**Kick-off: FPV speed drone**

Our club pilots want a missile-shaped quadcopter for straight-line speed runs, flown by onboard video. Ordinary racing frames are built for corners and waste power on drag. We'll build 100 a year, to order.

**Performance**
- 200 km/h in level flight.
- Three minutes of fast flight per charge, at a mean draw of 450 W.
- Take-off mass 860 g, ready to fly.

**Size**
- The carrying box takes 450 mm of length and a 380 mm circle across the propellers, which stay on.

**Equipment that pilots already own, and which must fit**
- Battery: six cells, 22.2 V, 1.5 Ah, 78 x 39 x 40 mm, 236 g, with an XT90 connector.
- Video transmitter: 33 x 33 x 11 mm, 18 g, 9 W, four M2 threads on a 25.5 mm square. Its recording card sits in one edge.
- Camera: 19 mm wide, 41 mm long with its lens, 10 g, one M2 thread in each side.

**Use**
- Outdoors in dry weather, 0 to 35 °C, often left in full sun.
- It takes off nose up from a launch stand that we supply, so it needn't stand by itself. It lands on grass and gets knocked.
- One person changes the battery at the field within two minutes, with hand tools. The card must come out without removing the transmitter.
- The motors must stop when the radio link is lost, and the battery must be separable by hand.

**Cost**
- €600 a craft for parts and labour, without the battery and video set. Tools and moulds count, spread over the first year's craft.

Processes and suppliers are open. Please come back with a layout, the main sizes, and a plain list of what is met and what isn't.

## Design

## What the speed run asks for

At 200 km/h (55.6 m/s) the air's ram pressure is 0.5 x 1.2 x 55.6² = 1.9 kPa, so frontal area and clean closure behind the body matter most. Three minutes at 450 W takes 22.5 Wh of the pack's 33.3 Wh.

The main load is full throttle. With 40 A in each motor I estimate 60 N of static thrust, or 15 N a motor, still to be measured. At about 0.96 kg the craft then pushes on its contents with 62 m/s², so the pack presses backwards with 0.236 x 62 = 15 N. The 90 A limit described below keeps the real load lower.

## A body that flies along its own axis

| Choice | Taken | Alternative | Why it loses |
|---|---|---|---|
| Body | round, rotors pulling along its axis | flat frame with a canopy | leaning far forward, it shows its flat face to the wind |
| Rotor layout | X, hatch midway between two arms | plus | for the same thrust change per motor, X pitches with 4 x 74.25 = 297 mm of lever, plus with 2 x 105 = 210 mm |
| Propeller | 127 mm | 152 mm | with the same body gap it needs a 387 mm circle; the box has 380 |
| Battery plug | on top of the pack | in line with the pack | the mated pair is 48 mm long and its leads need 17 mm at each end to bend, 82 mm in all; only 44 mm is free between the board connectors and the tray, so the craft grows to 444 mm, and the box has 450 |
| Arms | metal cross in printed fairings | printed nylon alone | 1/42 of the modulus on about four times the section: a tenth of the sideways stiffness |

Everything sits in line: receiver in the tail, boards at the hub's mouth, then pack, transmitter and camera. The plug's corners reach 32 mm from the axis, which leads to a body about 80 mm across.

The motors stand 105 mm out. Blade tips clear the body by about 11 mm and each other by 148.5 - 127 = 21.5 mm.

## Turning the propellers fast enough

A 127 mm pitch needs 55.6 / 0.127 = 438 turns a second, or 26,300 rpm, before slip. I choose 2207 outrunners of 1,960 rpm/V, good for 40,000 rpm.

- **Needed:** at 30,000 rpm and 112 W a motor, 112 / 3,142 = 0.036 N m.
- **Given:** 0.10 N m lasting. At 40 A, 4.9 mN m an ampere gives just over 0.19 N m.
- **Reducer:** none. The propeller sits on the motor's M5 shaft.
- **Bearings:** two 4 x 9 x 4 mm ball bearings in each motor; the rear one takes the propeller's pull.
- **Speed controller:** 60 A a channel against the motor's 40 A.

## A cross that carries thrust, wires and air

The cross is an 8 mm plate of 7075-T6 between hub and tail. Its arms narrow from 12 to 8 mm. A groove 4.4 mm wide and 5 mm deep takes each motor's three leads out of the wind and draws off their heat. Four windows at the centre pass the cooling air.

Midway along an arm the grooved section has about 300 mm⁴. Over 80 mm of free length that gives 3 x 71,000 x 300 / 80³ = 125 N/mm, so 15 N bends an arm by 0.12 mm. The stress near the root is about 15 MPa, against a yield strength near 500.

Carbon laminate would be about as stiff and some 50 g lighter. However, the groove would cut through five eighths of its plies, it conducts heat less well, and thick plate strains the €600. The cost aim decides for aluminium, and the mass target pays for it.

## Clamping motors through plastic

Each M3x20 motor screw passes pod cone, cross and hub pad. Nylon creeps under a steady clamp, so aluminium sleeves stand 0.3 mm proud of the 6 mm pad and of the 2.2 mm cone floor. The screw therefore clamps only metal. Its grip is 2.5 + 8 + 6.3 = 16.8 mm, which leaves 3.2 mm of thread in the motor.

## Joints that open at the field

The body parts at stations 24 and 187, counted in millimetres from the motor pads towards the nose. Each seam is an 8 mm spigot with three M3 screws on the belly side. That leaves 220° without a screw on the hatch side, so at the rear seam a bayonet peg holds there, turned home by 22°. At the nose seam a key sets the angle.

The hatch opening is 118 x 52 mm, and the pack lifts straight out. The plug lies right under the hatch, and must come apart by hand. Pan heads would need a screwdriver, so the hatch's two M2 screws have knurled heads, 6 mm wide and 4 mm high, and a nylon patch on the thread. Their 0.05 N m takes 0.05 / 0.006 = 8 N from each of two fingers, and about seven turns free each screw. The heads show the wind 2 x 6 x 4 = 48 mm², which at 1.9 kPa costs about 0.1 N, or 5 W. A second clear cover, held by two pan-head screws, gives access to the recording card.

## Air for a 9 W transmitter

Two 8 mm ducts under the nose face nearly forward and aim at a vent under the transmitter. The air then passes the boards and the cross, and leaves by four 8 x 7.5 mm windows in the tail. The outlets total 240 mm² against 100 mm² of inlet. I estimate 80 °C at the transmitter in 30 °C air, so 85 °C at the brief's 35 °C, to be tested.

## Materials and processes at 100 a year

Moulds for the five largest shells, at an assumed €5,000 each, would add €250 to every craft in the first year. That is over 40% of the cost aim, so the shells are printed.

| Piece | Material | Process | What it asks of the shape |
|---|---|---|---|
| Cross | 7075-T6, anodised | milled from plate | inside corners that suit the cutter |
| Hub, tail, pod cones, nose shell | PA12, painted | powder printed | walls of about 2 mm; hollows open to let powder out |
| Nose tray | PA12 | powder printed | no support needed under its holders |
| Middle body | ASA, painted | filament, upright | 45° undersides on inner blocks |
| Battery tray | ASA | filament, flat | flat underside |
| Hatch, nose cover, dome | clear PETG | vacuum formed | even sheet, plain holes |
| Sleeves | 6061-T6 | turned | short tubes, knurled outside |
| Flight controller | FR4 | etched and soldered | 52 mm disc with two flats |

Nylon goes where motors heat the part or the ground hits it. ASA stands the sun, where PLA would soften. Filament also keeps the long middle body cheap.

Motors, propellers, speed controller, receiver, antennas, plugs, screws and brass inserts are bought.

## Leads

Three 18 AWG leads in thin-wall PTFE, 1.9 mm across, form a zigzag of 4.7 x 3.3 mm and pass the pad's 4.8 x 3.4 mm port. Silicone leads of 2.3 mm wouldn't. The battery pair is 10 AWG. The video lead is tied to a side rail, with a loop that lets the nose come off before it is unplugged.

## Order of assembly and service

1. Press in sleeves and set inserts. Lay the motor leads in the hub, then close them in with the cross.
2. Screw on pod cones and motors, then slide the tail on from behind. Its two screws go in from inside the hub.
3. Fit the speed controller and solder the motor leads at the hub's open mouth. Add the flight controller, whose 4 mm holes let a key reach the tail screws later.
4. Twist the middle body home, then join the finished nose.
5. Strap in the pack, close the hatch, and fit the propellers last.

## Check against the brief

| Target | Verdict |
|---|---|
| 200 km/h | to be tested; propeller pitch x 40,000 rpm gives 305 km/h before slip; drag at 200 km/h is still to be worked out |
| Three minutes at 450 W | to be tested; 22.5 of 33.3 Wh on paper |
| 860 g | **missed**: about 964 g estimated; a carbon cross would recover only 50 g and leave 54 g over. The club must say before crosses are ordered: accept 964 g, or pay for carbon and a search for the rest? |
| 450 mm length | met, 406 mm |
| 380 mm circle | met, 210 + 127 = 337 mm |
| Pilots' battery and video set | battery met, 78 x 39 mm in an 80 x 41 mm tray, its strapped plug 34 mm from the axis under a hatch at 37 mm; transmitter met, 33 mm in a nose 62 mm wide inside; camera open: its cheeks stand just 19 mm apart and need print clearance |
| Battery change in two minutes | to be tested with the hatch's knurled screws, strap and plug |
| Card without removing the transmitter | to be tested; two cover screws, then 16.5 mm between transmitter and camera to draw a 15 mm card |
| 0 to 35 °C, full sun | to be tested, above all the PETG cover near the transmitter; PETG softens near 80 °C, so a cover that gets close to it must become polycarbonate. The pack's heat under its clear hatch is to be measured too |
| Landing on grass, knocks | to be tested; the arms are worked out for thrust only, so a knock's load on them comes first |
| Take-off from the launch stand | to be tested; an estimated 41 N lifts 9.5 N of weight, but the stand's grip isn't in the model yet |
| Motors stop on lost link | to be tested |
| Battery separable by hand | not shown; the hatch's two knurled screws take 8 N a finger, and the plug lies right under it, but the pull that parts the XT90 must be measured. The screws' hold at 200 km/h has to be tested, also with worn nylon patches |
| €600 | not costed; printed shells and the aluminium cross serve it, but parts, labour and forming moulds must be priced before release |

Weak spots:
- Four motors at 40 A would draw 160 A through a 90 A plug, so the flight controller is set to hold the total to 90 A throughout. 90 x 22.2 = 2,000 W still covers the 450 W run. Static thrust goes with the power to two thirds, so it falls from 60 to about 41 N, still over four times the craft's weight.
- The motor supply has no fuse and the pack no protection circuit, as is usual on racing quadcopters, because a blown fuse would stop all four motors in flight. The pilots' instructions must say: land when the low-pack warning comes, charge the pack outside the craft, and after a hard landing check pack and leads before plugging in. A short circuit stays possible, so this is open: does the club take that risk or want a fuse?
- No ram air flows on the stand or in a hover, so both must be short; the longest safe time has to be measured.
- The arms' first modes, estimated at 220 and 330 Hz, match 13,200 and 19,800 rpm. The rotors run through both, and a hover, at about 0.4 of the speed that gives 60 N, may stay near the first. They need balancing and a vibration test, and stiffer arms if a hover meets a mode.

design.py (build123d, millimetres) builds the pieces and their assembly, and ends with product, the parts list, where each made piece names the folder of its shop programs. Its other words: bodies: what moves as one, the first standing still; joins: how the copies of a body hold; joints: a tree, each at 0 in the pose drawn; cables: drawn only; order: each copy with the way it comes from, and how far; show: about six seconds of the product at work; stands: false if it is held, hung or bolted down; in_place: wound, tied or threaded where it sits; yearly: how many are made in a year; spec: the ratings, loads, sizes and flows of such a product; turn: leaves its place by turning; drives: what moves each axis; balances: it walks, flies, swims or balances. Part 1 of 2:

FILE: design.py
"""Speed Shark: a missile-shaped FPV speed quadcopter with a printed shell on a stiff black cross.

Airframe pieces share one frame: Z runs from tail to nose and is 0 on the motor pads,
Y points out through the hatches, and the four arms lie on the diagonals.
"""
import math
from functools import cache

from build123d import *


# ---- Body ----
FORE = [(-30, 21.2), (-6, 25.4), (24, 30.2), (60, 34.6), (100, 38.2), (140, 40), (170, 40.2),
        (200, 38.7), (230, 33.5), (260, 24.4), (280, 14.2), (291, 0)]  # station, radius
AFT = [(16, 30.6), (-14, 25.4), (-40, 20.3), (-66, 15.1)]  # then a straight cone with a round tip
TAIL_TAPER, TAIL_TIP_Z = 0.2, -110  # the cone's slope, and the station where the tip begins
OUTSIDE = 50  # a radius clear of the whole body
WALL = 2
FIT = 0.3  # clearance a side between prints
GLUE_LINE = 0.2  # a side, in round seats
LEAD_IN = 0.5
REAR_SEAM, NOSE_SEAM = 24, 187
SPIGOT_L, SPIGOT_WALL = 8, 2
REAR_SPIGOT_R, NOSE_SPIGOT_R = 27, 36
KEY_W, KEY_H = 4, 0.8  # clocks the nose seam
PEG_ARC, PEG_L = (81, 99), 3.5  # a bayonet ties the rear seam's hatch side and clocks it; degrees from X
PEG_TWIST, PEG_PLAY, PEG_BACKING = 22, 0.2, 1.6
SEAM_SCREWS = (-20, -90, -160)  # degrees from X, all on the belly side
SEAM_SCREW_Z, SEAM_TAB_L = 6, 10  # from the seam; the bosses run on past the ring
SEAM_LAND = 0.2  # the bosses stand proud of the ring, so that the screws hardly bend the socket
SEAM_SEAT_D = 6.2  # flat seat of a button head, with a whole wall under it
BOSS_D, BOSS_L = 8, 5  # round the inserts
M3_CLEAR, M2_CLEAR = 3.4, 2.4
M3_INSERT_D, M3_INSERT_L, M3_LONG_INSERT_L, M3_INSERT_HOLE_L = 4, 4, 6, 7
M2_INSERT_D, M2_INSERT_L = 3, 3
INSERT_BELOW = 0.1  # under a curved face
M3_SINK_D, SINK_BELOW = 6.72, 0.3  # ISO 10642 heads
M3_HEAD_ROOM = 6

# ---- Cross, arms and pods ----
ARMS = (45, 135, 225, 315)  # degrees from X: upper, near, lower and far arm
ARM_R = 105
PAD_D, PAD_T = 30, 6
CROSS_T = 8
CROSS_FRONT, CROSS_REAR = -PAD_T, -PAD_T - CROSS_T
CROSS_R = 25.4
ARM_ROOT, ARM_TIP = (25, 12), (90, 8)  # radius, thickness
ROOT_BLEND = 4
PAD_BLEND = 2  # the router's cutter leaves it
FAIRING_CHORD, FAIRING_SPAN = 9, (15, 92)  # its ends lie inside the body and the pad
FIN = [(10, 53), (19, 44), (26, 38), (36, 32), (50, 28), (70, 25), (98, 24)]  # radius, chord
FIN_CORE = [(30, 28), (50, 22), (70, 19), (86, 18)]  # radius, depth of the hollow
FIN_WALL = 1.3
TONGUE_H, TONGUE_W, TONGUE_L = 2.5, 3, 5  # slides in a groove of the pod cone and steadies the fin's tip
POD_L, POD_MID = 57.5, (33, 7.2)  # length; a point on the ogive
POD_FLOOR, POD_POCKET_D = 2.2, 6.2
POD_MOUTH_W, POD_MOUTHS = 5, {19: 8.5, 16: 14.5}  # where each pocket opens, by its diagonal; no feather edge
POD_CORE_D, POD_CORE_L = 6.4, 26
MOTOR_HOLES = [(45, 19), (135, 16), (225, 19), (315, 16)]  # degrees from the arm, diagonal
PAD_HOLE_D = 4.5
SLEEVE_D, SLEEVE_BORE, SLEEVE_EDGE, SLEEVE_LEAD_IN = 4.6, 3.4, 0.1, 0.3  # knurled, and pressed into the nylon
SLEEVE_PROUD = 0.3  # more than the prints scatter, so that the screws clamp only metal
PAD_SLEEVE_L, CONE_SLEEVE_L = PAD_T + SLEEVE_PROUD, POD_FLOOR + SLEEVE_PROUD
PAD_WINDOWS = [(0, 9.5, 8), (0, -9.5, 8), (10.4, 0, 6)]  # along the arm, across it, diameter; they lighten the cross
SLOT_L, SLOT_W = 11.5, 5
PORT_R, PORT_L, PORT_W = 94.2, 4.8, 3.4
CHANNEL_W, CHANNEL_SIDE = 4.4, 3.2  # motor lead channel in the leading fairing
GROOVE_SPAN, GROOVE_DEPTH = (18.5, 97), 5  # its other half, in the cross, which takes the leads' heat
MOUTH_R, MOUTH_L, MOUTH_W = 21, 4.8, 6  # where the leads rise through the hub's floor
HUB_FLOOR = 3
AIR_WINDOW_R, AIR_WINDOW_CORNER = 23, 2.3  # four windows between the arms, through hub floor and cross
TAIL_SCREW_R, TAIL_SEAT_D, TAIL_BOSS_L = 20.5, 7, 12  # a key reaches the screws past the boards
COLUMN_FOOT_W, COLUMN_FOOT_TOP, COLUMN_WEB_T, COLUMN_WEB_TOP = 10, 4, 1.2, 18  # brace the stack's columns
STACK_ROOM_R, STACK_ROOM_FLARE = (23.6, 26.8), (17, 20)  # radius at the floor and at the widest; stations of the run-in to the spigot
TAIL_ROOM_NECK, TAIL_ROOM_END = -98, -108  # the room ends in a point
OUTLET_Z, OUTLET_R, OUTLET_L, OUTLET_W = -56, 10, 8, 7.5

# ---- Hatch, nose cover and dome ----
PANE_T = 2
HATCH_Z, HATCH_L, HATCH_W, HATCH_R = 117.5, 130, 56, 20
HATCH_END_LIP, SIDE_LIP, LIP_T = 6, 2, 2
HATCH_SCREWS = (HATCH_Z - 62, HATCH_Z + 62)
HATCH_BOSS_D, HATCH_BOSS_L = 6, 4
HATCH_HEAD_D, HATCH_HEAD_H = 6, 4  # knurled screw heads, which end at the hatch's edge
COVER_REAR, COVER_FRONT = (205, 49), (274.5, 21.5)  # station, width
COVER_REAR_R, COVER_FRONT_R = 6, 4
COVER_SCREWS, COVER_TAB_L = (COVER_REAR[0] + 3.5, COVER_FRONT[0] - 3.5), 8  # the cover comes off for the recording card
RIM_W = 3  # of the thick rim at each end of an opening
HATCH_RIM_X, COVER_RIM_X = 14, 4  # where the rims' 45 degree flanks cross the body's middle plane
DOME_Z, DOME_T = 285, 1
APERTURE_D = 13
INLET_X, INLET_Z, INLET_D, INLET_ANGLE = 9.5, 268, 8, 12  # two ram-air ducts on the belly side, which face the flight path
DUCT_L, DUCT_WALL = 12, 1  # they aim under the camera at the nose tray's vent below the transmitter

# ---- Battery bay ----
RAIL = [(41, 18.5), (126, 27), (178, 27)]  # station, inner edge
RAIL_TOP, RAIL_T = -8, 4
RAIL_HOLES, RAIL_HOLE_D, RAIL_HOLE_INSET = (67, 100, 119), 3.2, 5.6
BATTERY_W, BATTERY_H, BATTERY_L, BATTERY_Z = 39, 40, 78, 94
BATTERY_PAD_T, BATTERY_PLAY = 1, 1  # the play, a side, lets the pack swell
TRAY_TOP, TRAY_T = -BATTERY_H / 2 - BATTERY_PAD_T, 3
TRAY_SIDE, TRAY_SIDE_H, TRAY_STOP_H, TRAY_STOP_T = 2.4, 7, 12, 4
TRAY_WINDOWS, TRAY_WINDOW_X, TRAY_WINDOW_W = [(107, 18), (152, 34)], 11, 9  # station and length; across; width
TRAY_SCREWS, KEEL_W, KEEL_H = (108, 158), 10, 18
STRAP_Z, STRAP_W, STRAP_T = 125, 20, 1.2
XT90_W, XT90_H, XT90_CORNER, XT90_PINS, XT90_PIN_D = 21, 10.4, 3, 11, 4.5  # XT90 pair
XT90_BODY_L, XT90_MOUTH_L, XT90_GRIP_L, XT90_WALL, XT90_PLAY = 29, 11, 19, 1, 0.15
PLUG_Y, PLUG_Z = (BATTERY_H + XT90_H) / 2, STRAP_Z + STRAP_W / 2  # on top of the pack, the plug under the strap and the socket free
VIDEO_LEAD_D, TIE_W, TIE_T = 3, 2.5, 1

# ---- Radio in the tail ----
RECEIVER_SIZE, RECEIVER_R, RECEIVER_Z = (12, 4, 19), 18.8, -31
AERIAL_D, AERIAL_L, AERIAL_Z = 3, 66, -37  # the dipole lies square to the flight path, in two fin roots

# ---- Nose bay ----
DECK_Z, DECK_END, DECK_T = 198, 254, 2.5  # the nose tray; its top lies on the body axis
DECK_EAR_X, DECK_EAR_Y, DECK_EAR_Z, DECK_EAR_T = 29.5, -7, 200.5, 3
LUG_W, LUG_L, LUG_HOLE_L = 12, 7, 6  # in the nose shell, for the tray's ears
DECK_CORNERS, DECK_GAP = (DECK_Z, 212, 226, 240, DECK_END), 1.2  # stations of the tray's edge, and its gap to the shell
DECK_VENT, DECK_CORNER_R = 20, 4
DECK_WINDOWS = [(214, 25, 18, 10), (238, 20, 10, 8), (237, 8, 9, 9)]  # station, across, length, width
POST_Z, POST_PAD_D, POST_PAD_T = 246, 12, 3.6  # props the tray behind the camera
VTX_Z, VTX_SIDE, VTX_H, VTX_HOLES = 214, 33, 11, 25.5
VTX_PLUG_X, VTX_PLUG_Y, VTX_PLUG_L = -11, 4, 2  # the video lead's plug in its rear face
CAMERA_Z, CAMERA_SIDE, CAMERA_L = 257, 19, 20
LENS_D, LENS_L = 12, 20
CHEEK_T, CHEEK_H, CHEEK_L, CHEEK_Z = 2.5, 11, 14, 255
CAMERA_BAY_Z = 246  # the tray is open ahead of it
ANTENNA_X, ANTENNA_Y, ANTENNA_Z, ANTENNA_D, ANTENNA_L = 18, -20, 216, 6, 20  # square to the flight path and to each other
HOLDER_L, HOLDER_WALL, HOLDER_STEM = 6, 1.2, 3  # the antennas are glued into these

# ---- Control stack ----
STACK_HOLES, STACK_HOLE_D = 20, 4  # 20 x 20 stack pattern, M3 in grommets
BOARD_T = 1.6
GROMMET_D, GROMMET_FOOT, GROMMET_LIP = 6, 4.5, 1.5
GROMMET_L = GROMMET_FOOT + BOARD_T + GROMMET_LIP
FLOOR_TOP = CROSS_FRONT + HUB_FLOOR
STACK_BASE = 25.5  # the columns lift the boards to the hub's mouth, where an iron and fingers reach them
ESC_Z = STACK_BASE + GROMMET_FOOT
FC_Z = ESC_Z + GROMMET_L
FC_TOP = FC_Z + BOARD_T
ESC_W, ESC_Y = 35, (-20.5, 16)
ESC_MOTOR_PADS, ESC_BATTERY_PAD = (4, 7.2, 10.4), (6.8, -18)
FC_D, FC_Y, FC_CORNER, KEY_HOLE_D = 52, (-15, 20), 3, 4  # a disc with two flats, and holes over the tail's screws
STACK_SOCKET_Y, SIDE_SOCKET_X = 16.4, 14.9  # JST SH sockets on the flight controller
SH_THICK, SH_DEEP, SH_PLUG, SH_PITCH = 2.9, 4.25, 2, 1
STACK_SOCKET_BACK, SIDE_SOCKET_MIDDLE = STACK_SOCKET_Y - 1.7, SIDE_SOCKET_X + 0.45  # of their housings
CORE_D = 0.8  # 28 AWG
CAPACITOR_D, CAPACITOR_L, CAPACITOR_Y = 12.5, 20, -15
LEG_D, LEG_L, LEG_PITCH, LEG_HOLE_D = 0.6, 2.6, 5, 0.8

# ---- Motors and propellers ----
MOTOR_Z = SLEEVE_PROUD  # each motor stands on its four sleeves
BELL_D, BELL_Z, MOTOR_H = 27.9, 4, 19.2
MOTOR_BASE_D, MOTOR_BASE_T = 24, 3.5
STATOR_D, STATOR_STACK, STATOR_Z = 22, 7, 6.5
MOTOR_TUBE_D, MOTOR_TUBE_H = 10.6, 15.5
BEARING_BORE, BEARING_D, BEARING_W = 4, 9, 4  # size 684
BEARINGS_Z = (1.5, MOTOR_TUBE_H - BEARING_W)
PROP_SHAFT_D, PROP_SHAFT_L = 5, 13  # M5 propeller shaft
PROP_NUT_H, PROP_NUT_FLANGE = 4.6, 11.8  # the flange spreads the clamping force over the plastic hub
PROP_D, PROP_PITCH, PROP_HUB_D, PROP_HUB_T = 127, 127, 13, 6.5
BLADE = [(4.5, 7, 2.6), (13, 9.5, 2.2), (24, 14, 1.7), (36, 15, 1.4), (48, 12.5, 1.1), (58, 8.5, 0.8), (PROP_D / 2, 4, 0.5)]  # radius, chord, thickness
BLADE_ROOT_ANGLE = 38

UP = (Align.CENTER, Align.CENTER, Align.MIN)
DOWN = (Align.CENTER, Align.CENTER, Align.MAX)
SIDES = (1, -1)
FLIP = Rot(180, 0, 0)


# ---------------------------------------------------------------- skin and places

def polar(radius, degrees):
    return radius * math.cos(math.radians(degrees)), radius * math.sin(math.radians(degrees))


@cache
def meridian(depth=0):
    """The fore body's outline as (radius, station), on the skin or at a depth under it."""
    points = [Vector(r, z) for z, r in FORE]
    ends = [points[1] - points[0], Vector(-1, 0)]
    curve = Edge.make_spline(points, ends)
    if not depth:
        return curve
    steps = [math.sin(math.pi / 2 * k / 30) for k in range(31)]
    inner = [curve @ s + (curve % s).rotate(Axis.Z, 90) * depth for s in steps]
    return Edge.make_spline([*inner[:-1], Vector(0, inner[-1].Y)], ends)


def on_skin(station, depth=0):
    """Radius of the fore body at a station, and the slope of its skin in degrees."""
    curve, low, high = meridian(depth), 0.0, 1.0
    for _ in range(30):
        middle = (low + high) / 2
        low, high = (middle, high) if (curve @ middle).Y < station else (low, middle)
    return (curve @ low).X, math.degrees(math.atan2((curve % low).X, (curve % low).Y))


@cache
def skin(depth=0):
    """The solid of revolution that lies a depth under the skin."""
    curve = meridian(depth)
    with BuildPart() as body:
        with BuildSketch(Plane(origin=(0, 0, 0), x_dir=(0, -1, 0), z_dir=(-1, 0, 0))):
            with BuildLine():
                add(curve)
                Polyline(curve @ 1, (0, (curve @ 0).Y), curve @ 0)
            make_face()
        revolve(axis=Axis.Z)
    return body.part


def tail_skin():
    """The body behind the cross; it runs on ahead of it, so that the fins can blend in."""
    points = [Vector(r, z) for z, r in AFT]
    slope = Vector(-TAIL_TAPER, -1)
    shoulder = points[-1] + slope * (points[-1].Y - TAIL_TIP_Z)
    tip = Vector(0, TAIL_TIP_Z - shoulder.X * (slope.length - TAIL_TAPER))
    with BuildPart() as body:
        with BuildSketch(Plane(origin=(0, 0, 0), x_dir=(0, -1, 0), z_dir=(-1, 0, 0))):
            with BuildLine():
                Spline(*points, tangents=(points[1] - points[0], slope))
                Line(points[-1], shoulder)
                TangentArc(shoulder, tip, tangent=slope)
                Polyline(tip, (0, points[0].Y), points[0])
            make_face()
        revolve(axis=Axis.Z)
    return body.part


def turned(*outline):
    """A solid of revolution about Z from (radius, station) corners."""
    with BuildPart() as ring:
        with BuildSketch(Plane(origin=(0, 0, 0), x_dir=(0, 1, 0), z_dir=(1, 0, 0))):
            with BuildLine():
                Polyline(*outline, close=True)
            make_face()
        revolve(axis=Axis.Z)
    return ring.part


def sector(start, end, inner, outer, rear, front):
    """A part of a ring about Z, between two angles, two radii and two stations."""
    with BuildPart() as part:
        with BuildSketch(Plane(origin=(0, 0, 0), x_dir=(*polar(1, start), 0), z_dir=(*polar(1, start - 90), 0))):
            Polygon((inner, rear), (outer, rear), (outer, front), (inner, front), align=None)
        revolve(axis=Axis.Z, revolution_arc=end - start)
    return part.part


def plan(height=0):
    """A plane that faces the hatch side; its x runs along the body and its y along X."""
    return Plane(origin=(0, height, 0), x_dir=(0, 0, 1), z_dir=(0, 1, 0))


def radial(station, degrees, radius):
    """A plane on the body's side whose z points outward and whose x points to the nose."""
    return Plane(origin=(*polar(radius, degrees), station), x_dir=(0, 0, 1), z_dir=(*polar(1, degrees), 0))


def across_arm(radius, station):
    """A section plane of the arm that lies along X; its x points to the tail."""
    return Plane(origin=(radius, 0, station), x_dir=(0, 0, -1), z_dir=(1, 0, 0))


def arm_half(radius):
    (r0, t0), (r1, t1) = ARM_ROOT, ARM_TIP
    return (t0 + (t1 - t0) * (radius - r0) / (r1 - r0)) / 2


def root_edges(part):
    """The lines in which the fairings meet the body."""
    return [e for e in part.edges().filter_by(GeomType.BSPLINE)
            if all(10 < math.hypot(p.X, p.Y) < 30 and -70 < p.Z < 5 for p in (e @ 0, e @ 0.5, e @ 1))]


def rail_hole(station):
    (z0, x0), (z1, x1) = RAIL[:2]
    return x0 + (x1 - x0) * (station - z0) / (z1 - z0) + RAIL_HOLE_INSET


def on_crown(station):
    """A plane on the hatch side's middle line, tangent to the skin."""
    radius, slope = on_skin(station)
    return Plane(origin=(0, radius, station), x_dir=(1, 0, 0), z_dir=(0, *polar(1, -slope)))


def on_belly(station):
    """A plane on the belly's middle line, tangent to the skin."""
    radius, slope = on_skin(station)
    return Plane(origin=(0, -radius, station), x_dir=(1, 0, 0), z_dir=(0, *polar(1, 180 + slope)))


def seam_screw_seats(seam, radius):
    return [radial(seam + SEAM_SCREW_Z, a, radius + FIT + WALL) for a in SEAM_SCREWS]


def seam_insert_seats(seam, radius):
    return [radial(seam + SEAM_SCREW_Z, a, radius + SEAM_LAND - INSERT_BELOW) for a in SEAM_SCREWS]


def inlet(side):
    """A plane in the mouth of an air duct, whose z points the way the air goes."""
    belly = -math.sqrt(on_skin(INLET_Z)[0] ** 2 - INLET_X ** 2)
    return Plane(origin=(side * INLET_X, belly, INLET_Z), x_dir=(1, 0, 0), z_dir=(0, *polar(1, INLET_ANGLE - 90)))


def antenna_place(side):
    """A plane in the middle of a video antenna, whose z points to its lead."""
    return Plane(origin=(side * ANTENNA_X, ANTENNA_Y, ANTENNA_Z), x_dir=(0, 0, 1), z_dir=(side, 1, 0))


PODS = [Rot(0, 0, a) * Pos(ARM_R, 0) for a in ARMS]
MOTOR_SCREWS = [polar(diagonal / 2, a) for a, diagonal in MOTOR_HOLES]
STACK_SCREWS = [polar(STACK_HOLES / math.sqrt(2), a) for a in ARMS]
TAIL_SCREWS = [(TAIL_SCREW_R, 0), (-TAIL_SCREW_R, 0)]
DECK_SCREWS = [(DECK_EAR_X, DECK_EAR_Y), (-DECK_EAR_X, DECK_EAR_Y)]
VTX_SCREWS = [polar(VTX_HOLES / math.sqrt(2), a) for a in ARMS]
CAPACITOR_LEGS = [(LEG_PITCH / 2, 0), (-LEG_PITCH / 2, 0)]
SEAMS = [(REAR_SEAM, REAR_SPIGOT_R), (NOSE_SEAM, NOSE_SPIGOT_R)]
RECEIVER_SEAT = Pos(0, -RECEIVER_R, RECEIVER_Z) * Rot(math.degrees(math.atan(TAIL_TAPER)), 0, 0)
RAIL_SLANT = math.degrees(math.atan2(RAIL[1][1] - RAIL[0][1], RAIL[1][0] - RAIL[0][0]))


# ---------------------------------------------------------------- shared features

def spigot(seam, radius):
    """The ring that enters the next section, with its insert bosses."""
    end, bore = seam + SPIGOT_L, radius - SPIGOT_WALL
    tab, land, root = seam + SEAM_TAB_L, radius + SEAM_LAND, seam - BOSS_L - 1
    with BuildPart() as ring:
        for angle in SEAM_SCREWS:
            side = Plane(origin=(0, 0, 0), x_dir=(*polar(1, angle), 0), z_dir=(*polar(1, angle - 90), 0))
            with BuildSketch(side):
                Polygon((radius - BOSS_L, tab), (radius - BOSS_L, seam), (radius + 1, root), (radius + 1, tab), align=None)
            extrude(amount=BOSS_D / 2, both=True)
        add(turned((0, root), (land + 1, root), (land + 1, seam - 1), (land, seam - 1), (land, tab - LEAD_IN), (land - LEAD_IN, tab), (0, tab)),
            mode=Mode.INTERSECT)
        add(turned((bore, seam - 1), (radius, seam - 1), (radius, end - LEAD_IN), (radius - LEAD_IN, end), (bore, end)))
        with Locations(*seam_insert_seats(seam, radius)):
            Cylinder(M3_INSERT_D / 2, 2 * BOSS_L + 2, mode=Mode.SUBTRACT)
    return ring.part


def socket_land(seam, radius):
    """The thick rim of a socket, which runs out into the wall."""
    bore, end = radius + FIT, seam + SEAM_TAB_L + 1
    with BuildPart() as land:
        add(turned((bore, seam), (bore + 5, seam), (bore + 5, end + 5), (bore, end)))
        add(skin(WALL / 2), mode=Mode.INTERSECT)
    return land.part


def socket_cuts(seam, radius):
    """Lead-in, screw holes and flat seats of a socket."""
    bore = radius + FIT
    with BuildPart() as cuts:
        add(turned((0, seam - 1), (bore + LEAD_IN + 1, seam - 1), (bore - 0.5, seam + LEAD_IN + 0.5), (0, seam + LEAD_IN + 0.5)))
        with Locations(*seam_screw_seats(seam, radius)):
            Cylinder(SEAM_SEAT_D / 2, 2 * WALL, align=UP)
            Cylinder(M3_CLEAR / 2, 2 * WALL, align=DOWN)
    return cuts.part


@cache
def countersink():
    """Seat and hole for an ISO 10642 M3 screw whose head lies on z = 0."""
    sink, hole = M3_SINK_D / 2, M3_CLEAR / 2
    return turned((0, 2), (sink, 2), (sink, 0), (hole, hole - sink), (hole, -5), (0, -5))


@cache
def sleeve_hole(length):
    """Hole for a sleeve that is pressed in from z = 0 towards -z."""
    hole = PAD_HOLE_D / 2
    return turned((0, 0), (hole + SLEEVE_LEAD_IN, 0), (hole, -SLEEVE_LEAD_IN), (hole, -length), (0, -length))


def air_window(screw_seat=False):
    """The window between two arms that lies on +X; in the cross it leaves a seat for a tail screw."""
    with BuildSketch() as window:
        with Locations((ARM_ROOT[1] / math.sqrt(2), 0)):
            Rectangle(OUTSIDE, OUTSIDE, rotation=-45, align=(Align.MIN, Align.MIN))
        Circle(AIR_WINDOW_R, mode=Mode.INTERSECT)
        if screw_seat:
            with Locations((TAIL_SCREW_R + TAIL_SEAT_D / 2, 0)):
                SlotOverall(2 * TAIL_SEAT_D, TAIL_SEAT_D, mode=Mode.SUBTRACT)
        offset(amount=-AIR_WINDOW_CORNER)
        offset(amount=AIR_WINDOW_CORNER)
    return window.sketch


def lead_groove():
    with BuildSketch() as groove:
        with Locations((sum(GROOVE_SPAN) / 2, 0)):
            SlotOverall(GROOVE_SPAN[1] - GROOVE_SPAN[0], CHANNEL_W)
    return groove.sketch


def hatch_outline(grow=0):
    with BuildSketch() as outline:
        with Locations((HATCH_Z, 0)):
            RectangleRounded(HATCH_L + 2 * grow, HATCH_W + 2 * grow, HATCH_R + grow)
    return outline.sketch


def hatch_opening():
    with BuildSketch() as outline:
        with Locations((HATCH_Z, 0)):
            RectangleRounded(HATCH_L - 2 * HATCH_END_LIP, HATCH_W - 2 * SIDE_LIP, HATCH_R - HATCH_END_LIP)
    return outline.sketch


def cover_outline(grow=0):
    (z0, w0), (z1, w1) = COVER_REAR, COVER_FRONT
    with BuildSketch() as outline:
        Polygon((z0, -w0 / 2), (z1, -w1 / 2), (z1, w1 / 2), (z0, w0 / 2), align=None)
        fillet(outline.vertices().group_by(Axis.X)[0], COVER_REAR_R)
        fillet(outline.vertices().group_by(Axis.X)[-1], COVER_FRONT_R)
        if grow:
            offset(amount=grow)
    return outline.sketch


def patch(outline, outer=None, inner=None):
    """The hatch side of the body within an outline, between two depths under the skin."""
    with BuildPart() as piece:
        with BuildSketch(plan(1)):
            add(outline)
        extrude(amount=OUTSIDE)
        if outer is not None:
            add(skin(outer), mode=Mode.INTERSECT)
        if inner is not None:
            add(skin(inner), mode=Mode.SUBTRACT)
    return piece.part


def thick_rim(rear, front, foot):
    """The thicker wall round an opening, between two stations and two flanks at 45 degrees."""
    with BuildPart() as rim:
        with BuildSketch(Plane.XY.offset(rear - RIM_W)):
            Polygon((-foot, 0), (foot, 0), (foot + OUTSIDE, OUTSIDE), (-foot - OUTSIDE, OUTSIDE), align=None)
        extrude(amount=front - rear + 2 * RIM_W)
        add(skin(WALL / 2), mode=Mode.INTERSECT)
        add(skin(PANE_T + LIP_T), mode=Mode.SUBTRACT)
    return rim.part


def pod_ogive(grow=0):
    with BuildPart() as cone:
        with BuildSketch(Plane.XZ):
            with BuildLine():
                ThreePointArc((PAD_D / 2 + grow, 0), (POD_MID[1] + grow, -POD_MID[0]), (0, -POD_L - 3 * grow))
                Polyline((0, -POD_L - 3 * grow), (0, 0), (PAD_D / 2 + grow, 0))
            make_face()
        revolve(axis=Axis.Z)
    return cone.part


def leading_fairing():
    with BuildPart() as fairing:
        for radius in FAIRING_SPAN:
            with BuildSketch(across_arm(radius, CROSS_FRONT)):
                Ellipse(FAIRING_CHORD, arm_half(radius))
        loft()
    return fairing.part


def motor_pad():
    with BuildPart() as pad:
        with Locations((ARM_R, 0, 0)):
            Cylinder(PAD_D / 2, PAD_T, align=DOWN)
    return pad.part


def arm_cuts():
    """What one arm of the hub loses: room for the motor, screw holes, slot, port and lead channel."""
    with BuildPart() as cuts:
        with Locations((ARM_R, 0, 0)):
            Cylinder(PAD_D / 2, FAIRING_CHORD, align=UP)
        with BuildSketch():
            with Locations((ARM_R, 0)):
                SlotOverall(SLOT_L, SLOT_W)
            with Locations((PORT_R, 0)):
                RectangleRounded(PORT_L, PORT_W, 0.4)
        extrude(amount=-PAD_T - 1)
        with Locations(*[Pos(ARM_R + x, y, CROSS_FRONT) * FLIP for x, y in MOTOR_SCREWS]):
            add(sleeve_hole(PAD_T))
        with BuildSketch(Plane.XY.offset(CROSS_FRONT)):
            with Locations((MOUTH_R, 0)):
                RectangleRounded(MOUTH_L, MOUTH_W, 1)
        extrude(amount=COLUMN_FOOT_TOP - CROSS_FRONT)
        with BuildSketch(across_arm(MOUTH_R, CROSS_FRONT)):
            half = CHANNEL_W / 2
            Polygon((1, -half), (1, half), (-CHANNEL_SIDE, half), (-CHANNEL_SIDE - half, 0), (-CHANNEL_SIDE, -half), align=None)
        extrude(amount=PORT_R - MOUTH_R)
    return cuts.part


def trailing_fin():
    with BuildPart() as fin:
        for radius, chord in FIN:
            half = arm_half(radius)
            with BuildSketch(across_arm(radius, CROSS_REAR)):
                with BuildLine():
                    for side in (half, -half):
                        Bezier((0, side), (0.3 * chord, side), (chord, 0.45 * side), (chord, 0))
                    EllipticalCenterArc((0, 0), FAIRING_CHORD + 1, half, start_angle=90, arc_size=180)
                make_face()
        loft()
    return fin.part


def fin_core():
    with BuildPart() as core:
        for radius, depth in FIN_CORE:
            half = arm_half(radius) - FIN_WALL
            with BuildSketch(across_arm(radius, CROSS_REAR)):
                with BuildLine():
                    for side in (half, -half):
                        Bezier((0, side), (0.3 * depth, side), (depth, 0.45 * side), (depth, 0))
                    Polyline((0, half), (-1, half), (-1, -half), (0, -half))
                make_face()
        loft()
    return core.part


# ---------------------------------------------------------------- airframe

def cross_outline():
    inner, outer = FAIRING_SPAN
    with BuildSketch() as outline:
        Circle(CROSS_R)
        with PolarLocations(0, 4, ARMS[0]):
            Polygon((inner, -arm_half(inner)), (outer, -arm_half(outer)), (outer, arm_half(outer)), (inner, arm_half(inner)), align=None)
        with Locations(*PODS):
            Circle(PAD_D / 2)
        for radius, blend in ((CROSS_R, ROOT_BLEND), (ARM_R - PAD_D / 2, PAD_BLEND)):
            fillet([v for v in outline.vertices() if abs(math.hypot(v.X, v.Y) - radius) < 1 and abs(abs(v.X) - abs(v.Y)) < 12], blend)
    return outline.sketch


def make_cross():
    with BuildPart() as cross:
        with BuildSketch(Plane.XY.offset(CROSS_FRONT)):
            add(cross_outline())
            with PolarLocations(0, 2):
                add(air_window(screw_seat=True), mode=Mode.SUBTRACT)
            with PolarLocations(0, 2, 90):
                add(air_window(), mode=Mode.SUBTRACT)
            with Locations(*STACK_SCREWS, *TAIL_SCREWS):
                Circle(M3_CLEAR / 2, mode=Mode.SUBTRACT)
            with Locations(*PODS):
                SlotOverall(SLOT_L, SLOT_W, mode=Mode.SUBTRACT)
                with Locations(*MOTOR_SCREWS):
                    Circle(M3_CLEAR / 2, mode=Mode.SUBTRACT)
                for x, y, diameter in PAD_WINDOWS:
                    with Locations((x, y)):
                        Circle(diameter / 2, mode=Mode.SUBTRACT)
        extrude(amount=-CROSS_T)
        with BuildSketch(Plane.XY.offset(CROSS_FRONT)):
            with PolarLocations(0, 4, ARMS[0]):
                add(lead_groove())
        extrude(amount=-GROOVE_DEPTH, mode=Mode.SUBTRACT)
    return cross.part


def stack_column():
    """The column on +X that carries the boards, with its foot to the wall and its web to the middle."""
    radius = STACK_HOLES / math.sqrt(2)
    outward = (Align.MIN, Align.CENTER, Align.MIN)
    with BuildPart() as column:
        with Locations((0, 0, FLOOR_TOP)):
            Box(radius, COLUMN_WEB_T, COLUMN_WEB_TOP - FLOOR_TOP, align=outward)
            with Locations((radius, 0)):
                Cylinder(BOSS_D / 2, STACK_BASE - FLOOR_TOP, align=UP)
                Box(ARM_ROOT[0] - radius, COLUMN_FOOT_W, COLUMN_FOOT_TOP - FLOOR_TOP, align=outward)
    return column.part


def make_hub():
    bore, end = REAR_SPIGOT_R - SPIGOT_WALL, REAR_SEAM + SPIGOT_L
    play = math.degrees(PEG_PLAY / bore)
    stop, entry = PEG_ARC[0] - play, (PEG_ARC[0] + PEG_TWIST - 2 * play, PEG_ARC[1] + PEG_TWIST + 2 * play)
    with BuildPart() as hub:
        add(skin())
        split(bisect_by=Plane.XY.offset(REAR_SEAM), keep=Keep.BOTTOM)
        with PolarLocations(0, 4, ARMS[0]):
            add(leading_fairing())
        fillet(root_edges(hub), ROOT_BLEND)
        split(bisect_by=Plane.XY.offset(CROSS_FRONT))
        # Room for the control stack and its leads
        add(turned((0, FLOOR_TOP), (STACK_ROOM_R[0], FLOOR_TOP), (STACK_ROOM_R[1], STACK_ROOM_FLARE[0]), (bore, STACK_ROOM_FLARE[1]),
                   (bore, REAR_SEAM + 1), (0, REAR_SEAM + 1)), mode=Mode.SUBTRACT)
        with PolarLocations(0, 4, ARMS[0]):
            add(motor_pad())
            add(stack_column())
            add(arm_cuts(), mode=Mode.SUBTRACT)
        with Locations(*[(*p, CROSS_FRONT) for p in STACK_SCREWS]):  # an insert at each end
            Cylinder(M3_INSERT_D / 2, STACK_BASE - CROSS_FRONT, align=UP, mode=Mode.SUBTRACT)
        add(spigot(REAR_SEAM, REAR_SPIGOT_R))
        # The bayonet's groove, and the wall behind it
        add(sector(stop - 5, entry[1] + 5, bore - FIT - PEG_BACKING, bore + 1, STACK_ROOM_FLARE[1], end))
        add(sector(*entry, bore - FIT, REAR_SPIGOT_R + 1, REAR_SEAM, end), mode=Mode.SUBTRACT)
        add(sector(stop, entry[1], bore - FIT, REAR_SPIGOT_R + 1, REAR_SEAM, REAR_SEAM + PEG_L + PEG_PLAY), mode=Mode.SUBTRACT)
        with BuildSketch(Plane.XY.offset(CROSS_FRONT)):
            with PolarLocations(0, 4):
                add(air_window())
            with Locations(*TAIL_SCREWS):  # their heads bear on the cross
                Circle(M3_HEAD_ROOM / 2)
        extrude(amount=HUB_FLOOR, mode=Mode.SUBTRACT)
    return hub.part


def make_tail():
    with BuildPart() as room:
        neck = CROSS_R - WALL + TAIL_TAPER * (TAIL_ROOM_NECK - CROSS_REAR)
        add(turned((0, TAIL_ROOM_END), (neck, TAIL_ROOM_NECK), (CROSS_R - WALL, CROSS_REAR), (0, CROSS_REAR)))
        with BuildSketch(Plane.XY.offset(CROSS_REAR)):  # two bosses, which run into the wall
            with PolarLocations(TAIL_SCREW_R + BOSS_D / 2, 2):
                SlotOverall(2 * BOSS_D, BOSS_D)
        extrude(amount=-TAIL_BOSS_L, mode=Mode.SUBTRACT)
        with Locations(RECEIVER_SEAT * Pos(0, 0, -RECEIVER_SIZE[2] / 2 - 1)):  # a flat land for the receiver, up to the tail's mouth
            Box(RECEIVER_SIZE[0] + 1, WALL, OUTSIDE, align=(Align.CENTER, Align.MAX, Align.MIN), mode=Mode.SUBTRACT)
        with BuildSketch(radial(AERIAL_Z, ARMS[0], 0)):  # a slot for the dipole, in two fin roots
            SlotCenterPoint((CROSS_REAR - AERIAL_Z, 0), (0, 0), AERIAL_D + 2 * GLUE_LINE)
        extrude(amount=AERIAL_L / 2 + FIT, both=True)
    with BuildPart() as tail:
        add(tail_skin())
        with PolarLocations(0, 4, ARMS[0]):
            add(trailing_fin())
        fillet(root_edges(tail), ROOT_BLEND)
        split(bisect_by=Plane.XY.offset(CROSS_REAR), keep=Keep.BOTTOM)
        with Locations((0, 0, CROSS_REAR + 0.1)), Locations(*PODS):
            add(pod_ogive(FIT), mode=Mode.SUBTRACT)
        with Locations((0, 0, CROSS_REAR)), PolarLocations(ARM_R - PAD_D / 2, 4, ARMS[0]):
            Box(2 * TONGUE_H, TONGUE_W, TONGUE_L, align=DOWN)
        with PolarLocations(0, 4, ARMS[0]):
            add(fin_core(), mode=Mode.SUBTRACT)
        add(room.part, mode=Mode.SUBTRACT)
        with Locations(*[(*p, CROSS_REAR) for p in TAIL_SCREWS]):
            Cylinder(M3_INSERT_D / 2, M3_INSERT_HOLE_L, align=DOWN, mode=Mode.SUBTRACT)
        with Locations(*[radial(OUTLET_Z, a - 45, OUTLET_R) for a in ARMS]):
            Box(OUTLET_L, OUTLET_W, OUTLET_R, align=UP, mode=Mode.SUBTRACT)
    return tail.part


def make_pod_cone():
    with BuildPart() as cone:
        add(pod_ogive())
        with Locations(*MOTOR_SCREWS):
            add(sleeve_hole(POD_FLOOR), mode=Mode.SUBTRACT)
            with Locations((0, 0, -POD_FLOOR)):
                Cylinder(POD_POCKET_D / 2, POD_L, align=DOWN, mode=Mode.SUBTRACT)
        for angle, diagonal in MOTOR_HOLES:
            with BuildSketch(radial(-POD_MOUTHS[diagonal] - POD_L / 2, angle, diagonal / 2)):
                SlotOverall(POD_L, POD_MOUTH_W)
            extrude(amount=PAD_D / 2, mode=Mode.SUBTRACT)
        with Locations((-PAD_D / 2, 0, 0)):  # the fin's tongue slides out of this groove with the tail
            Box(2 * (TONGUE_H + FIT), TONGUE_W + 2 * FIT, POD_L, align=DOWN, mode=Mode.SUBTRACT)
        add(turned((0, 0), (POD_CORE_D / 2, 0), (POD_CORE_D / 2, -POD_CORE_L), (0, -POD_CORE_L - POD_CORE_D)), mode=Mode.SUBTRACT)
    return cone.part


def bay_fittings():
    """The two side rails, the keel blocks under the battery tray and the land behind the nose spigot."""
    bore = NOSE_SPIGOT_R - SPIGOT_WALL
    with BuildPart() as fittings:
        with BuildSketch(plan(RAIL_TOP)):
            Polygon(*RAIL, (RAIL[-1][0], OUTSIDE), (RAIL[0][0], OUTSIDE), align=None)
            with Locations(*[(z, rail_hole(z)) for z in RAIL_HOLES]):
                Circle(RAIL_HOLE_D / 2, mode=Mode.SUBTRACT)
            mirror(about=Plane.XZ)
        extrude(amount=-RAIL_T)
        for z in TRAY_SCREWS:
            top = TRAY_TOP - TRAY_T
            with BuildSketch(Plane.YZ):
                rear, front = z - KEEL_W / 2, z + KEEL_W / 2
                Polygon((top, rear), (top, front), (top - KEEL_H, front), (top - KEEL_H, rear - KEEL_H), align=None)
            extrude(amount=KEEL_W / 2, both=True)
            with Locations(plan(top).shift_origin((0, top, z))):
                Cylinder(M3_INSERT_D / 2, M3_INSERT_HOLE_L, align=DOWN, mode=Mode.SUBTRACT)
        add(turned((bore, NOSE_SEAM), (bore, NOSE_SEAM - 3), (bore + 6, NOSE_SEAM - 10), (bore + 6, NOSE_SEAM)))
        add(skin(WALL / 2), mode=Mode.INTERSECT)
    return fittings.part


def make_middle_body():
    seats = [on_crown(z) for z in HATCH_SCREWS]
    with BuildPart() as peg:  # of the bayonet
        add(sector(*PEG_ARC, REAR_SPIGOT_R - SPIGOT_WALL, REAR_SPIGOT_R + WALL, REAR_SEAM, REAR_SEAM + PEG_L))
        chamfer(peg.edges().group_by(Axis.Z)[-1].filter_by(GeomType.LINE), LEAD_IN)
    with BuildPart() as body:
        add(skin())
        split(bisect_by=Plane.XY.offset(REAR_SEAM))
        split(bisect_by=Plane.XY.offset(NOSE_SEAM), keep=Keep.BOTTOM)
        add(skin(WALL), mode=Mode.SUBTRACT)
        add(thick_rim(HATCH_Z - HATCH_L / 2, HATCH_Z + HATCH_L / 2, HATCH_RIM_X))
        add(bay_fittings())
        add(socket_land(REAR_SEAM, REAR_SPIGOT_R))
        add(spigot(NOSE_SEAM, NOSE_SPIGOT_R))
        with Locations((0, NOSE_SPIGOT_R, NOSE_SEAM)):
            Box(KEY_W, 2 * KEY_H, SPIGOT_L - 2, align=UP)
        with Locations(*[seat.offset(-PANE_T - 0.5) for seat in seats]):
            Cylinder(HATCH_BOSS_D / 2, HATCH_BOSS_L, align=DOWN)
        add(patch(hatch_outline(FIT), inner=PANE_T), mode=Mode.SUBTRACT)
        add(patch(hatch_opening()), mode=Mode.SUBTRACT)
        with Locations(*seats):
            Cylinder(M2_INSERT_D / 2, PANE_T + HATCH_BOSS_L + 1, align=DOWN, mode=Mode.SUBTRACT)
        add(socket_cuts(REAR_SEAM, REAR_SPIGOT_R), mode=Mode.SUBTRACT)
        add(peg.part)
    return body.part


def pane(outline, screws):
    """A clear pane, flush with the skin, with plain holes for its screws."""
    with BuildPart() as part:
        add(patch(outline, 0, PANE_T))
        with Locations(*[on_crown(z) for z in screws]):
            Cylinder(M2_CLEAR / 2, 3 * PANE_T, mode=Mode.SUBTRACT)
    return part.part


def make_battery_hatch():
    return pane(hatch_outline(), HATCH_SCREWS)


def make_nose_shell():
    seat = DECK_EAR_Z + DECK_EAR_T
    with BuildPart() as lugs:  # carry the nose tray
        with Locations(*[(side * (DECK_EAR_X + (LUG_W - BOSS_D) / 2), DECK_EAR_Y, seat) for side in SIDES]):
            Box(LUG_W, BOSS_D, LUG_L, align=UP)
        add(skin(WALL / 2), mode=Mode.INTERSECT)
    with BuildPart() as ducts:
        with Locations(*[inlet(side) for side in SIDES]):
            Cylinder(INLET_D / 2 + DUCT_WALL, 2 * DUCT_L)
        add(skin(WALL / 2), mode=Mode.INTERSECT)
    with BuildPart() as rebate:  # the dome laps over the tip
        with Locations((0, 0, DOME_Z - FIT)):
            Cylinder(OUTSIDE, OUTSIDE, align=UP)
        add(skin(DOME_T), mode=Mode.SUBTRACT)
    with BuildPart() as nose:
        add(skin())
        split(bisect_by=Plane.XY.offset(NOSE_SEAM))
        add(skin(WALL), mode=Mode.SUBTRACT)
        add(thick_rim(COVER_REAR[0], COVER_FRONT[0], COVER_RIM_X))
        add(socket_land(NOSE_SEAM, NOSE_SPIGOT_R))
        add(lugs.part)
        add(ducts.part)
        with Locations(on_belly(POST_Z).offset(-POST_PAD_T)):  # seat of the nose tray's post
            Cylinder(POST_PAD_D / 2, POST_PAD_T - WALL / 2, align=UP)
        with Locations(on_belly(POST_Z).offset(-SINK_BELOW)):
            add(countersink(), mode=Mode.SUBTRACT)
        add(patch(cover_outline(-SIDE_LIP)), mode=Mode.SUBTRACT)
        for side, z in zip(SIDES, COVER_SCREWS):  # tabs for the cover's inserts
            with BuildSketch(on_crown(z).offset(0.5 - PANE_T)):
                with Locations((0, side * (COVER_TAB_L - HATCH_BOSS_D) / 2)):
                    SlotOverall(COVER_TAB_L, HATCH_BOSS_D, rotation=90)
            extrude(amount=-HATCH_BOSS_L - 0.5)
        add(patch(cover_outline(FIT), inner=PANE_T), mode=Mode.SUBTRACT)
        with Locations(*[on_crown(z) for z in COVER_SCREWS]):
            Cylinder(M2_INSERT_D / 2, PANE_T + HATCH_BOSS_L + 1, align=DOWN, mode=Mode.SUBTRACT)
        with Locations((0, 0, DOME_Z)):
            Cylinder(APERTURE_D / 2, LENS_L, mode=Mode.SUBTRACT)
        add(rebate.part, mode=Mode.SUBTRACT)
        with Locations(*[inlet(side) for side in SIDES]):
            Cylinder(INLET_D / 2, 2 * DUCT_L, mode=Mode.SUBTRACT)
        with Locations(*[(*p, seat) for p in DECK_SCREWS]):
            Cylinder(M3_INSERT_D / 2, LUG_HOLE_L, align=UP, mode=Mode.SUBTRACT)
        add(socket_cuts(NOSE_SEAM, NOSE_SPIGOT_R), mode=Mode.SUBTRACT)
        with Locations((0, NOSE_SPIGOT_R, NOSE_SEAM - 1)):
            Box(KEY_W + 2 * FIT, 2 * (KEY_H + FIT), SPIGOT_L, align=UP, mode=Mode.SUBTRACT)
    return nose.part


def make_nose_cover():
    return pane(cover_outline(), COVER_SCREWS)


def make_camera_dome():
    with BuildPart() as dome:
        add(skin())
        split(bisect_by=Plane.XY.offset(DOME_Z))
        add(skin(DOME_T), mode=Mode.SUBTRACT)
    return dome.part


def make_nose_tray():
    gap = CAMERA_SIDE / 2
    edge = [(z, round(on_skin(z, WALL)[0] - DECK_GAP, 1)) for z in DECK_CORNERS]
    with BuildPart() as tray:
        with Locations(on_belly(POST_Z).offset(-POST_PAD_T)):  # the post
            Cylinder(BOSS_D / 2, OUTSIDE, align=DOWN)
            Cylinder(M3_INSERT_D / 2, M3_INSERT_HOLE_L, align=DOWN, mode=Mode.SUBTRACT)
        split(bisect_by=plan(-DECK_T), keep=Keep.BOTTOM)
        with BuildSketch(plan()):
            Polygon((DECK_Z, 0), (CAMERA_BAY_Z, 0), (CAMERA_BAY_Z, gap), (DECK_END, gap), *edge[::-1], align=None)
            for z, x, length, width in DECK_WINDOWS:
                with Locations((z, x)):
                    RectangleRounded(length, width, 2, mode=Mode.SUBTRACT)
            mirror(about=Plane.XZ)
            with Locations((VTX_Z, 0)):  # air reaches the transmitter's underside
                RectangleRounded(DECK_VENT, DECK_VENT, DECK_CORNER_R, mode=Mode.SUBTRACT)
                with Locations(*VTX_SCREWS):
                    Circle(M2_CLEAR / 2, mode=Mode.SUBTRACT)
        extrude(amount=-DECK_T)
        with BuildSketch(Plane.XY.offset(DECK_EAR_Z)):  # ears
            with Locations(*DECK_SCREWS):
                Circle(BOSS_D / 2)
                Rectangle(BOSS_D, -DECK_EAR_Y, align=(Align.CENTER, Align.MIN))
                Circle(M3_CLEAR / 2, mode=Mode.SUBTRACT)
        extrude(amount=DECK_EAR_T)
        for side in SIDES:  # camera cheeks
            with BuildSketch(Plane.YZ.offset(side * gap)):
                with Locations((0, CHEEK_Z)):
                    RectangleRounded(CHEEK_H, CHEEK_L, DECK_CORNER_R)
                with Locations((0, CAMERA_Z)):
                    Circle(M2_CLEAR / 2, mode=Mode.SUBTRACT)
            extrude(amount=side * CHEEK_T)
        with Locations(*[(side * ANTENNA_X, ANTENNA_Y, ANTENNA_Z) for side in SIDES]):  # antenna holders on stems
            Box(HOLDER_STEM, -ANTENNA_Y - 1, HOLDER_STEM, align=(Align.CENTER, Align.MIN, Align.CENTER))
        with Locations(*[antenna_place(side) for side in SIDES]):
            Cylinder(ANTENNA_D / 2 + GLUE_LINE + HOLDER_WALL, HOLDER_L)
            Cylinder(ANTENNA_D / 2 + GLUE_LINE, ANTENNA_L, mode=Mode.SUBTRACT)
    return tray.part


def make_battery_tray():
    inner, room, rear = BATTERY_W + 2 * BATTERY_PLAY, BATTERY_L + 2 * BATTERY_PLAY, BATTERY_Z - TRAY_STOP_T
    from_rear = (Align.CENTER, Align.MIN, Align.MIN)
    with BuildPart() as tray:
        with Locations((0, TRAY_TOP - TRAY_T, rear)):  # the floor, and the fence round the pack
            Box(inner + 2 * TRAY_SIDE, TRAY_T + TRAY_SIDE_H, room + 2 * TRAY_STOP_T, align=from_rear)
        with Locations((0, TRAY_TOP, rear)):  # the rear stop takes the pack's weight under thrust
            Box(inner, TRAY_STOP_H, TRAY_STOP_T, align=from_rear)
        with Locations((0, TRAY_TOP, BATTERY_Z)):
            Box(inner, TRAY_SIDE_H, room, align=from_rear, mode=Mode.SUBTRACT)
        with Locations(*[(side * (BATTERY_W / 2 + 3), TRAY_TOP, STRAP_Z) for side in SIDES]):
            Box(6, 2 * TRAY_SIDE_H, STRAP_W + 1, mode=Mode.SUBTRACT)
        with BuildSketch(plan(TRAY_TOP)):
            for z, length in TRAY_WINDOWS:
                with Locations((z, TRAY_WINDOW_X), (z, -TRAY_WINDOW_X)):
                    SlotOverall(length, TRAY_WINDOW_W)
        extrude(amount=-TRAY_T, mode=Mode.SUBTRACT)
        with Locations(*[plan().shift_origin((0, 0, z)).offset(TRAY_TOP - SINK_BELOW) for z in TRAY_SCREWS]):
            add(countersink(), mode=Mode.SUBTRACT)
    return tray.part


def sleeve(length):
    """Carries a motor screw's clamping force past the nylon, which would creep; its knurl holds the nylon."""
    with BuildPart() as part:
        Cylinder(SLEEVE_D / 2, length, align=UP)
        chamfer(part.edges().filter_by(GeomType.CIRCLE), SLEEVE_EDGE)
        Cylinder(SLEEVE_BORE / 2, length, align=UP, mode=Mode.SUBTRACT)
    return part.part


def make_pad_sleeve():
    return sleeve(PAD_SLEEVE_L)


def make_cone_sleeve():
    return sleeve(CONE_SLEEVE_L)


def make_flight_controller():
    with BuildPart() as board:
        with BuildSketch() as outline:
            Circle(FC_D / 2)
            with Locations((0, sum(FC_Y) / 2)):
                Rectangle(2 * FC_D, FC_Y[1] - FC_Y[0], mode=Mode.INTERSECT)
            fillet([v for v in outline.vertices() if abs(v.Y) > 1], FC_CORNER)
            with Locations(*TAIL_SCREWS):
                Circle(KEY_HOLE_D / 2, mode=Mode.SUBTRACT)
            with Locations(*STACK_SCREWS):
                Circle(STACK_HOLE_D / 2, mode=Mode.SUBTRACT)
        extrude(amount=BOARD_T)
    return board.part


# ---------------------------------------------------------------- motor and propeller

def make_motor_base():
    with BuildPart() as base:
        with BuildSketch():
            Circle(MOTOR_BASE_D / 2)
            with PolarLocations(MOTOR_BASE_D / 2, 4):  # open between the four feet
                Circle(4, mode=Mode.SUBTRACT)
            with Locations(*MOTOR_SCREWS):
                Circle(1.5, mode=Mode.SUBTRACT)
        extrude(amount=MOTOR_BASE_T)
        Cylinder(MOTOR_TUBE_D / 2, MOTOR_TUBE_H, align=UP)
        Cylinder(BEARING_D / 2 - 1, MOTOR_TUBE_H, align=UP, mode=Mode.SUBTRACT)
        Cylinder(BEARING_D / 2, BEARINGS_Z[0] + BEARING_W, align=UP, mode=Mode.SUBTRACT)
        with Locations((0, 0, BEARINGS_Z[1])):
            Cylinder(BEARING_D / 2, BEARING_W, align=UP, mode=Mode.SUBTRACT)
    return base.part

def make_motor_stator():
    with BuildPart() as stator:
        with BuildSketch(Plane.XY.offset(STATOR_Z)):
            Circle(STATOR_D / 2)
            Circle(STATOR_D / 2 - 0.8, mode=Mode.SUBTRACT)
            with PolarLocations(STATOR_D / 2, 12, 15):
                Rectangle(3, 1.2, mode=Mode.SUBTRACT)
            with PolarLocations(STATOR_D / 2 - 3, 12):
                Rectangle(5, 1.6)
            Circle(MOTOR_TUBE_D / 2 + 1)
            Circle(MOTOR_TUBE_D / 2, mode=Mode.SUBTRACT)
        extrude(amount=STATOR_STACK)
        for k in range(12):  # a coil on each tooth
            with BuildSketch(radial(STATOR_Z + STATOR_STACK / 2, 30 * k, MOTOR_TUBE_D / 2 + 1.3)):
                SlotOverall(STATOR_STACK + 3.6, 3.2)
            extrude(amount=3.2)
    return stator.part


def make_motor_bearing():
    with BuildPart() as bearing:
        Cylinder(BEARING_D / 2, BEARING_W, align=UP)
        Cylinder(BEARING_BORE / 2, BEARING_W, align=UP, mode=Mode.SUBTRACT)
        for z in (0, BEARING_W):  # the shields lie a little below the rings
            add(turned((2.8, z - 0.2), (3.8, z - 0.2), (3.8, z + 0.2), (2.8, z + 0.2)), mode=Mode.SUBTRACT)
    return bearing.part


def make_motor_bell():
    outer, shaft, top = BELL_D / 2, BEARING_BORE / 2 - 0.02, MOTOR_H + PROP_SHAFT_L
    with BuildPart() as bell:
        add(turned((0, 0.3), (2.6, 0.3), (2.6, BEARINGS_Z[0] - 0.05), (shaft, BEARINGS_Z[0] - 0.05), (shaft, MOTOR_TUBE_H + 0.05),
                   (2.7, MOTOR_TUBE_H + 0.05), (2.7, MOTOR_H - 2.6), (outer - 1, MOTOR_H - 3.2), (outer - 1, BELL_Z), (outer, BELL_Z),
                   (outer, MOTOR_H - 2.6), (outer - 1, MOTOR_H - 1.6), (5.5, MOTOR_H - 0.6), (5.5, MOTOR_H), (PROP_SHAFT_D / 2, MOTOR_H),
                   (PROP_SHAFT_D / 2, top - 0.5), (PROP_SHAFT_D / 2 - 0.5, top), (0, top)))
        with BuildSketch(Plane.XY.offset(MOTOR_TUBE_H)):  # air windows between six spokes
            with PolarLocations(9, 6):
                Trapezoid(8.6, 5.4, 62, rotation=90)
        extrude(amount=MOTOR_H - MOTOR_TUBE_H, mode=Mode.SUBTRACT)
        with BuildSketch(Plane.XY.offset(STATOR_Z - 0.5)):  # 14 magnets
            Circle(outer - 0.5)
            Circle(STATOR_D / 2 + 0.25, mode=Mode.SUBTRACT)
            with PolarLocations(outer - 2, 14):
                Rectangle(4, 1, mode=Mode.SUBTRACT)
        extrude(amount=STATOR_STACK + 1)
    return bell.part


def blade(hand):
    """One blade along X; hand is 1 if it turns anticlockwise, seen from ahead."""
    with BuildPart() as part:
        for radius, chord, thick in BLADE:
            angle = min(BLADE_ROOT_ANGLE, math.degrees(math.atan2(PROP_PITCH, 2 * math.pi * radius)))
            along, up = polar(1, angle)
            with BuildSketch(Plane(origin=(radius, 0, PROP_HUB_T / 2), x_dir=(0, hand * along, up), z_dir=(hand, 0, 0))):
                with BuildLine():
                    nose, tail = (0.45 * chord, 0), (-0.55 * chord, 0)
                    Bezier(nose, (0.45 * chord, 0.9 * thick), (0, 1.3 * thick), tail)
                    Bezier(nose, (0.45 * chord, -0.5 * thick), (0, -0.1 * thick), tail)
                make_face()
        loft()
    return part.part


def propeller(hand):
    with BuildPart() as prop:
        Cylinder(PROP_HUB_D / 2, PROP_HUB_T, align=UP)
        with PolarLocations(0, 2):
            add(blade(hand))
        Cylinder(PROP_SHAFT_D / 2, PROP_HUB_T, align=UP, mode=Mode.SUBTRACT)
    return prop.part


def make_propeller_ccw():
    return propeller(1)


def make_propeller_cw():
    return propeller(-1)


# ---------------------------------------------------------------- bought electrics

def make_speed_controller():
    with BuildPart() as esc:
        with BuildSketch():
            RectangleRounded(ESC_W, 2 * ESC_Y[1], 4)
            with Locations((0, ESC_Y[0])):
                RectangleRounded(21, 10, 2, align=(Align.CENTER, Align.MIN))
            with Locations(*STACK_SCREWS):
                Circle(STACK_HOLE_D / 2, mode=Mode.SUBTRACT)
            with Locations((0, CAPACITOR_Y)), Locations(*CAPACITOR_LEGS):  # plated holes beside the battery pads
                Circle(LEG_HOLE_D / 2, mode=Mode.SUBTRACT)
        extrude(amount=BOARD_T)
        with Locations((0, 0, BOARD_T)):
            with Locations((10.5, 0), (-10.5, 0)), GridLocations(3.8, 3.8, 2, 3):  # twelve transistors on each face
                Box(3.3, 3.3, 1, align=UP)
            with GridLocations(2.2, 4.2, 5, 3):  # ceramic capacitors
                Box(1.6, 3.2, 1.5, align=UP)
            with Locations((0, -11.5)):  # current shunt
                Box(6.3, 3.2, 0.8, align=UP)
            with Locations((0, ESC_Y[1] - 2.2)):  # JST SH socket, 8 poles
                Box(10, 4.4, 2.9, align=UP)
            with Locations(*[(sx * (ESC_W / 2 - 1.2), sy * y) for sx in (1, -1) for sy in (1, -1) for y in ESC_MOTOR_PADS]):
                Box(2.2, 2.4, 0.3, align=UP)
            with Locations(ESC_BATTERY_PAD, (-ESC_BATTERY_PAD[0], ESC_BATTERY_PAD[1])):
                Box(5.5, 4.5, 0.3, align=UP)
        with Locations((10.5, 0), (-10.5, 0)), GridLocations(3.8, 3.8, 2, 3):
            Box(3.3, 3.3, 1, align=DOWN)
        with GridLocations(6, 6, 2, 2):  # four processors
            Box(4, 4, 0.9, align=DOWN)
        with Locations((0, 9.5)), GridLocations(5, 4, 2, 2):  # four gate drivers
            Box(3, 3, 0.9, align=DOWN)
    return esc.part


def sh_connector(poles):
    """A JST SH socket of 1 mm pitch with its keyed plug pushed home; the mouth points along Z."""
    with BuildPart() as pair:
        Box(poles + 2, SH_THICK, SH_DEEP, align=UP)
        with Locations((0, 0, SH_DEEP)):
            Box(poles + 1, SH_THICK - 0.9, SH_PLUG, align=UP)
            with Locations((0, 0, SH_PLUG)):
                Box(poles + 3, SH_THICK - 0.9, 0.8, align=DOWN)
    return pair.part


def make_stack_connector():
    return sh_connector(8)


def make_video_connector():
    return sh_connector(6)


def make_receiver_connector():
    return sh_connector(4)


def make_capacitor():
    with BuildPart() as can:
        Cylinder(CAPACITOR_D / 2, CAPACITOR_L, align=DOWN)
        fillet(can.edges().filter_by(GeomType.CIRCLE), 0.8)
        with Locations(*CAPACITOR_LEGS):
            Cylinder(LEG_D / 2, LEG_L, align=UP)
    return can.part


def make_battery():
    with BuildPart() as pack:
        with BuildSketch():
            RectangleRounded(BATTERY_W, BATTERY_H, 2)
        extrude(amount=BATTERY_L)
        chamfer(pack.edges().filter_by(Plane.XY), 1)
        with Locations((11, 12, 0)):  # JST XH balance plug, 7 poles, taped to the end
            Box(6, 12, 4, align=DOWN)
    return pack.part


def make_battery_pad():
    with BuildPart() as pad:
        with BuildSketch():
            RectangleRounded(BATTERY_L - 4, BATTERY_W - 4, 3)
        extrude(amount=BATTERY_PAD_T)
    return pad.part


def make_battery_strap():
    below, top = TRAY_TOP - TRAY_T, PLUG_Y + XT90_H / 2
    half = [(BATTERY_W / 2, below), (BATTERY_W / 2, BATTERY_H / 2), (XT90_W / 2, top)]
    loop = [*half, *[(-x, y) for x, y in reversed(half)]]
    with BuildPart() as strap:
        with BuildSketch():
            Polygon(*loop, align=None)
            offset(amount=STRAP_T)
            Polygon(*loop, align=None, mode=Mode.SUBTRACT)
            with Locations((0, top + STRAP_T)):  # the hook-and-loop overlap
                Rectangle(XT90_W, 2 * STRAP_T)
        extrude(amount=STRAP_W / 2, both=True)
    return strap.part


def xt90_section(shrink=0):
    """The XT90's keyed outline, with two corners cut."""
    with BuildSketch() as section:
        Rectangle(XT90_W - 2 * shrink, XT90_H - 2 * shrink)
        chamfer(section.vertices().group_by(Axis.X)[0], XT90_CORNER - shrink / 2)
    return section.sketch


def make_xt90_plug():  # on the speed controller's leads, with its sheath over the solder cups
    with BuildPart() as plug:
        extrude(xt90_section(), amount=-XT90_BODY_L)
        extrude(xt90_section(XT90_WALL), amount=-XT90_MOUTH_L, mode=Mode.SUBTRACT)
        with Locations((0, 0, -XT90_MOUTH_L)), GridLocations(XT90_PINS, 0, 2, 1):
            Cylinder(XT90_PIN_D / 2, XT90_MOUTH_L - 1, align=UP)
    return plug.part
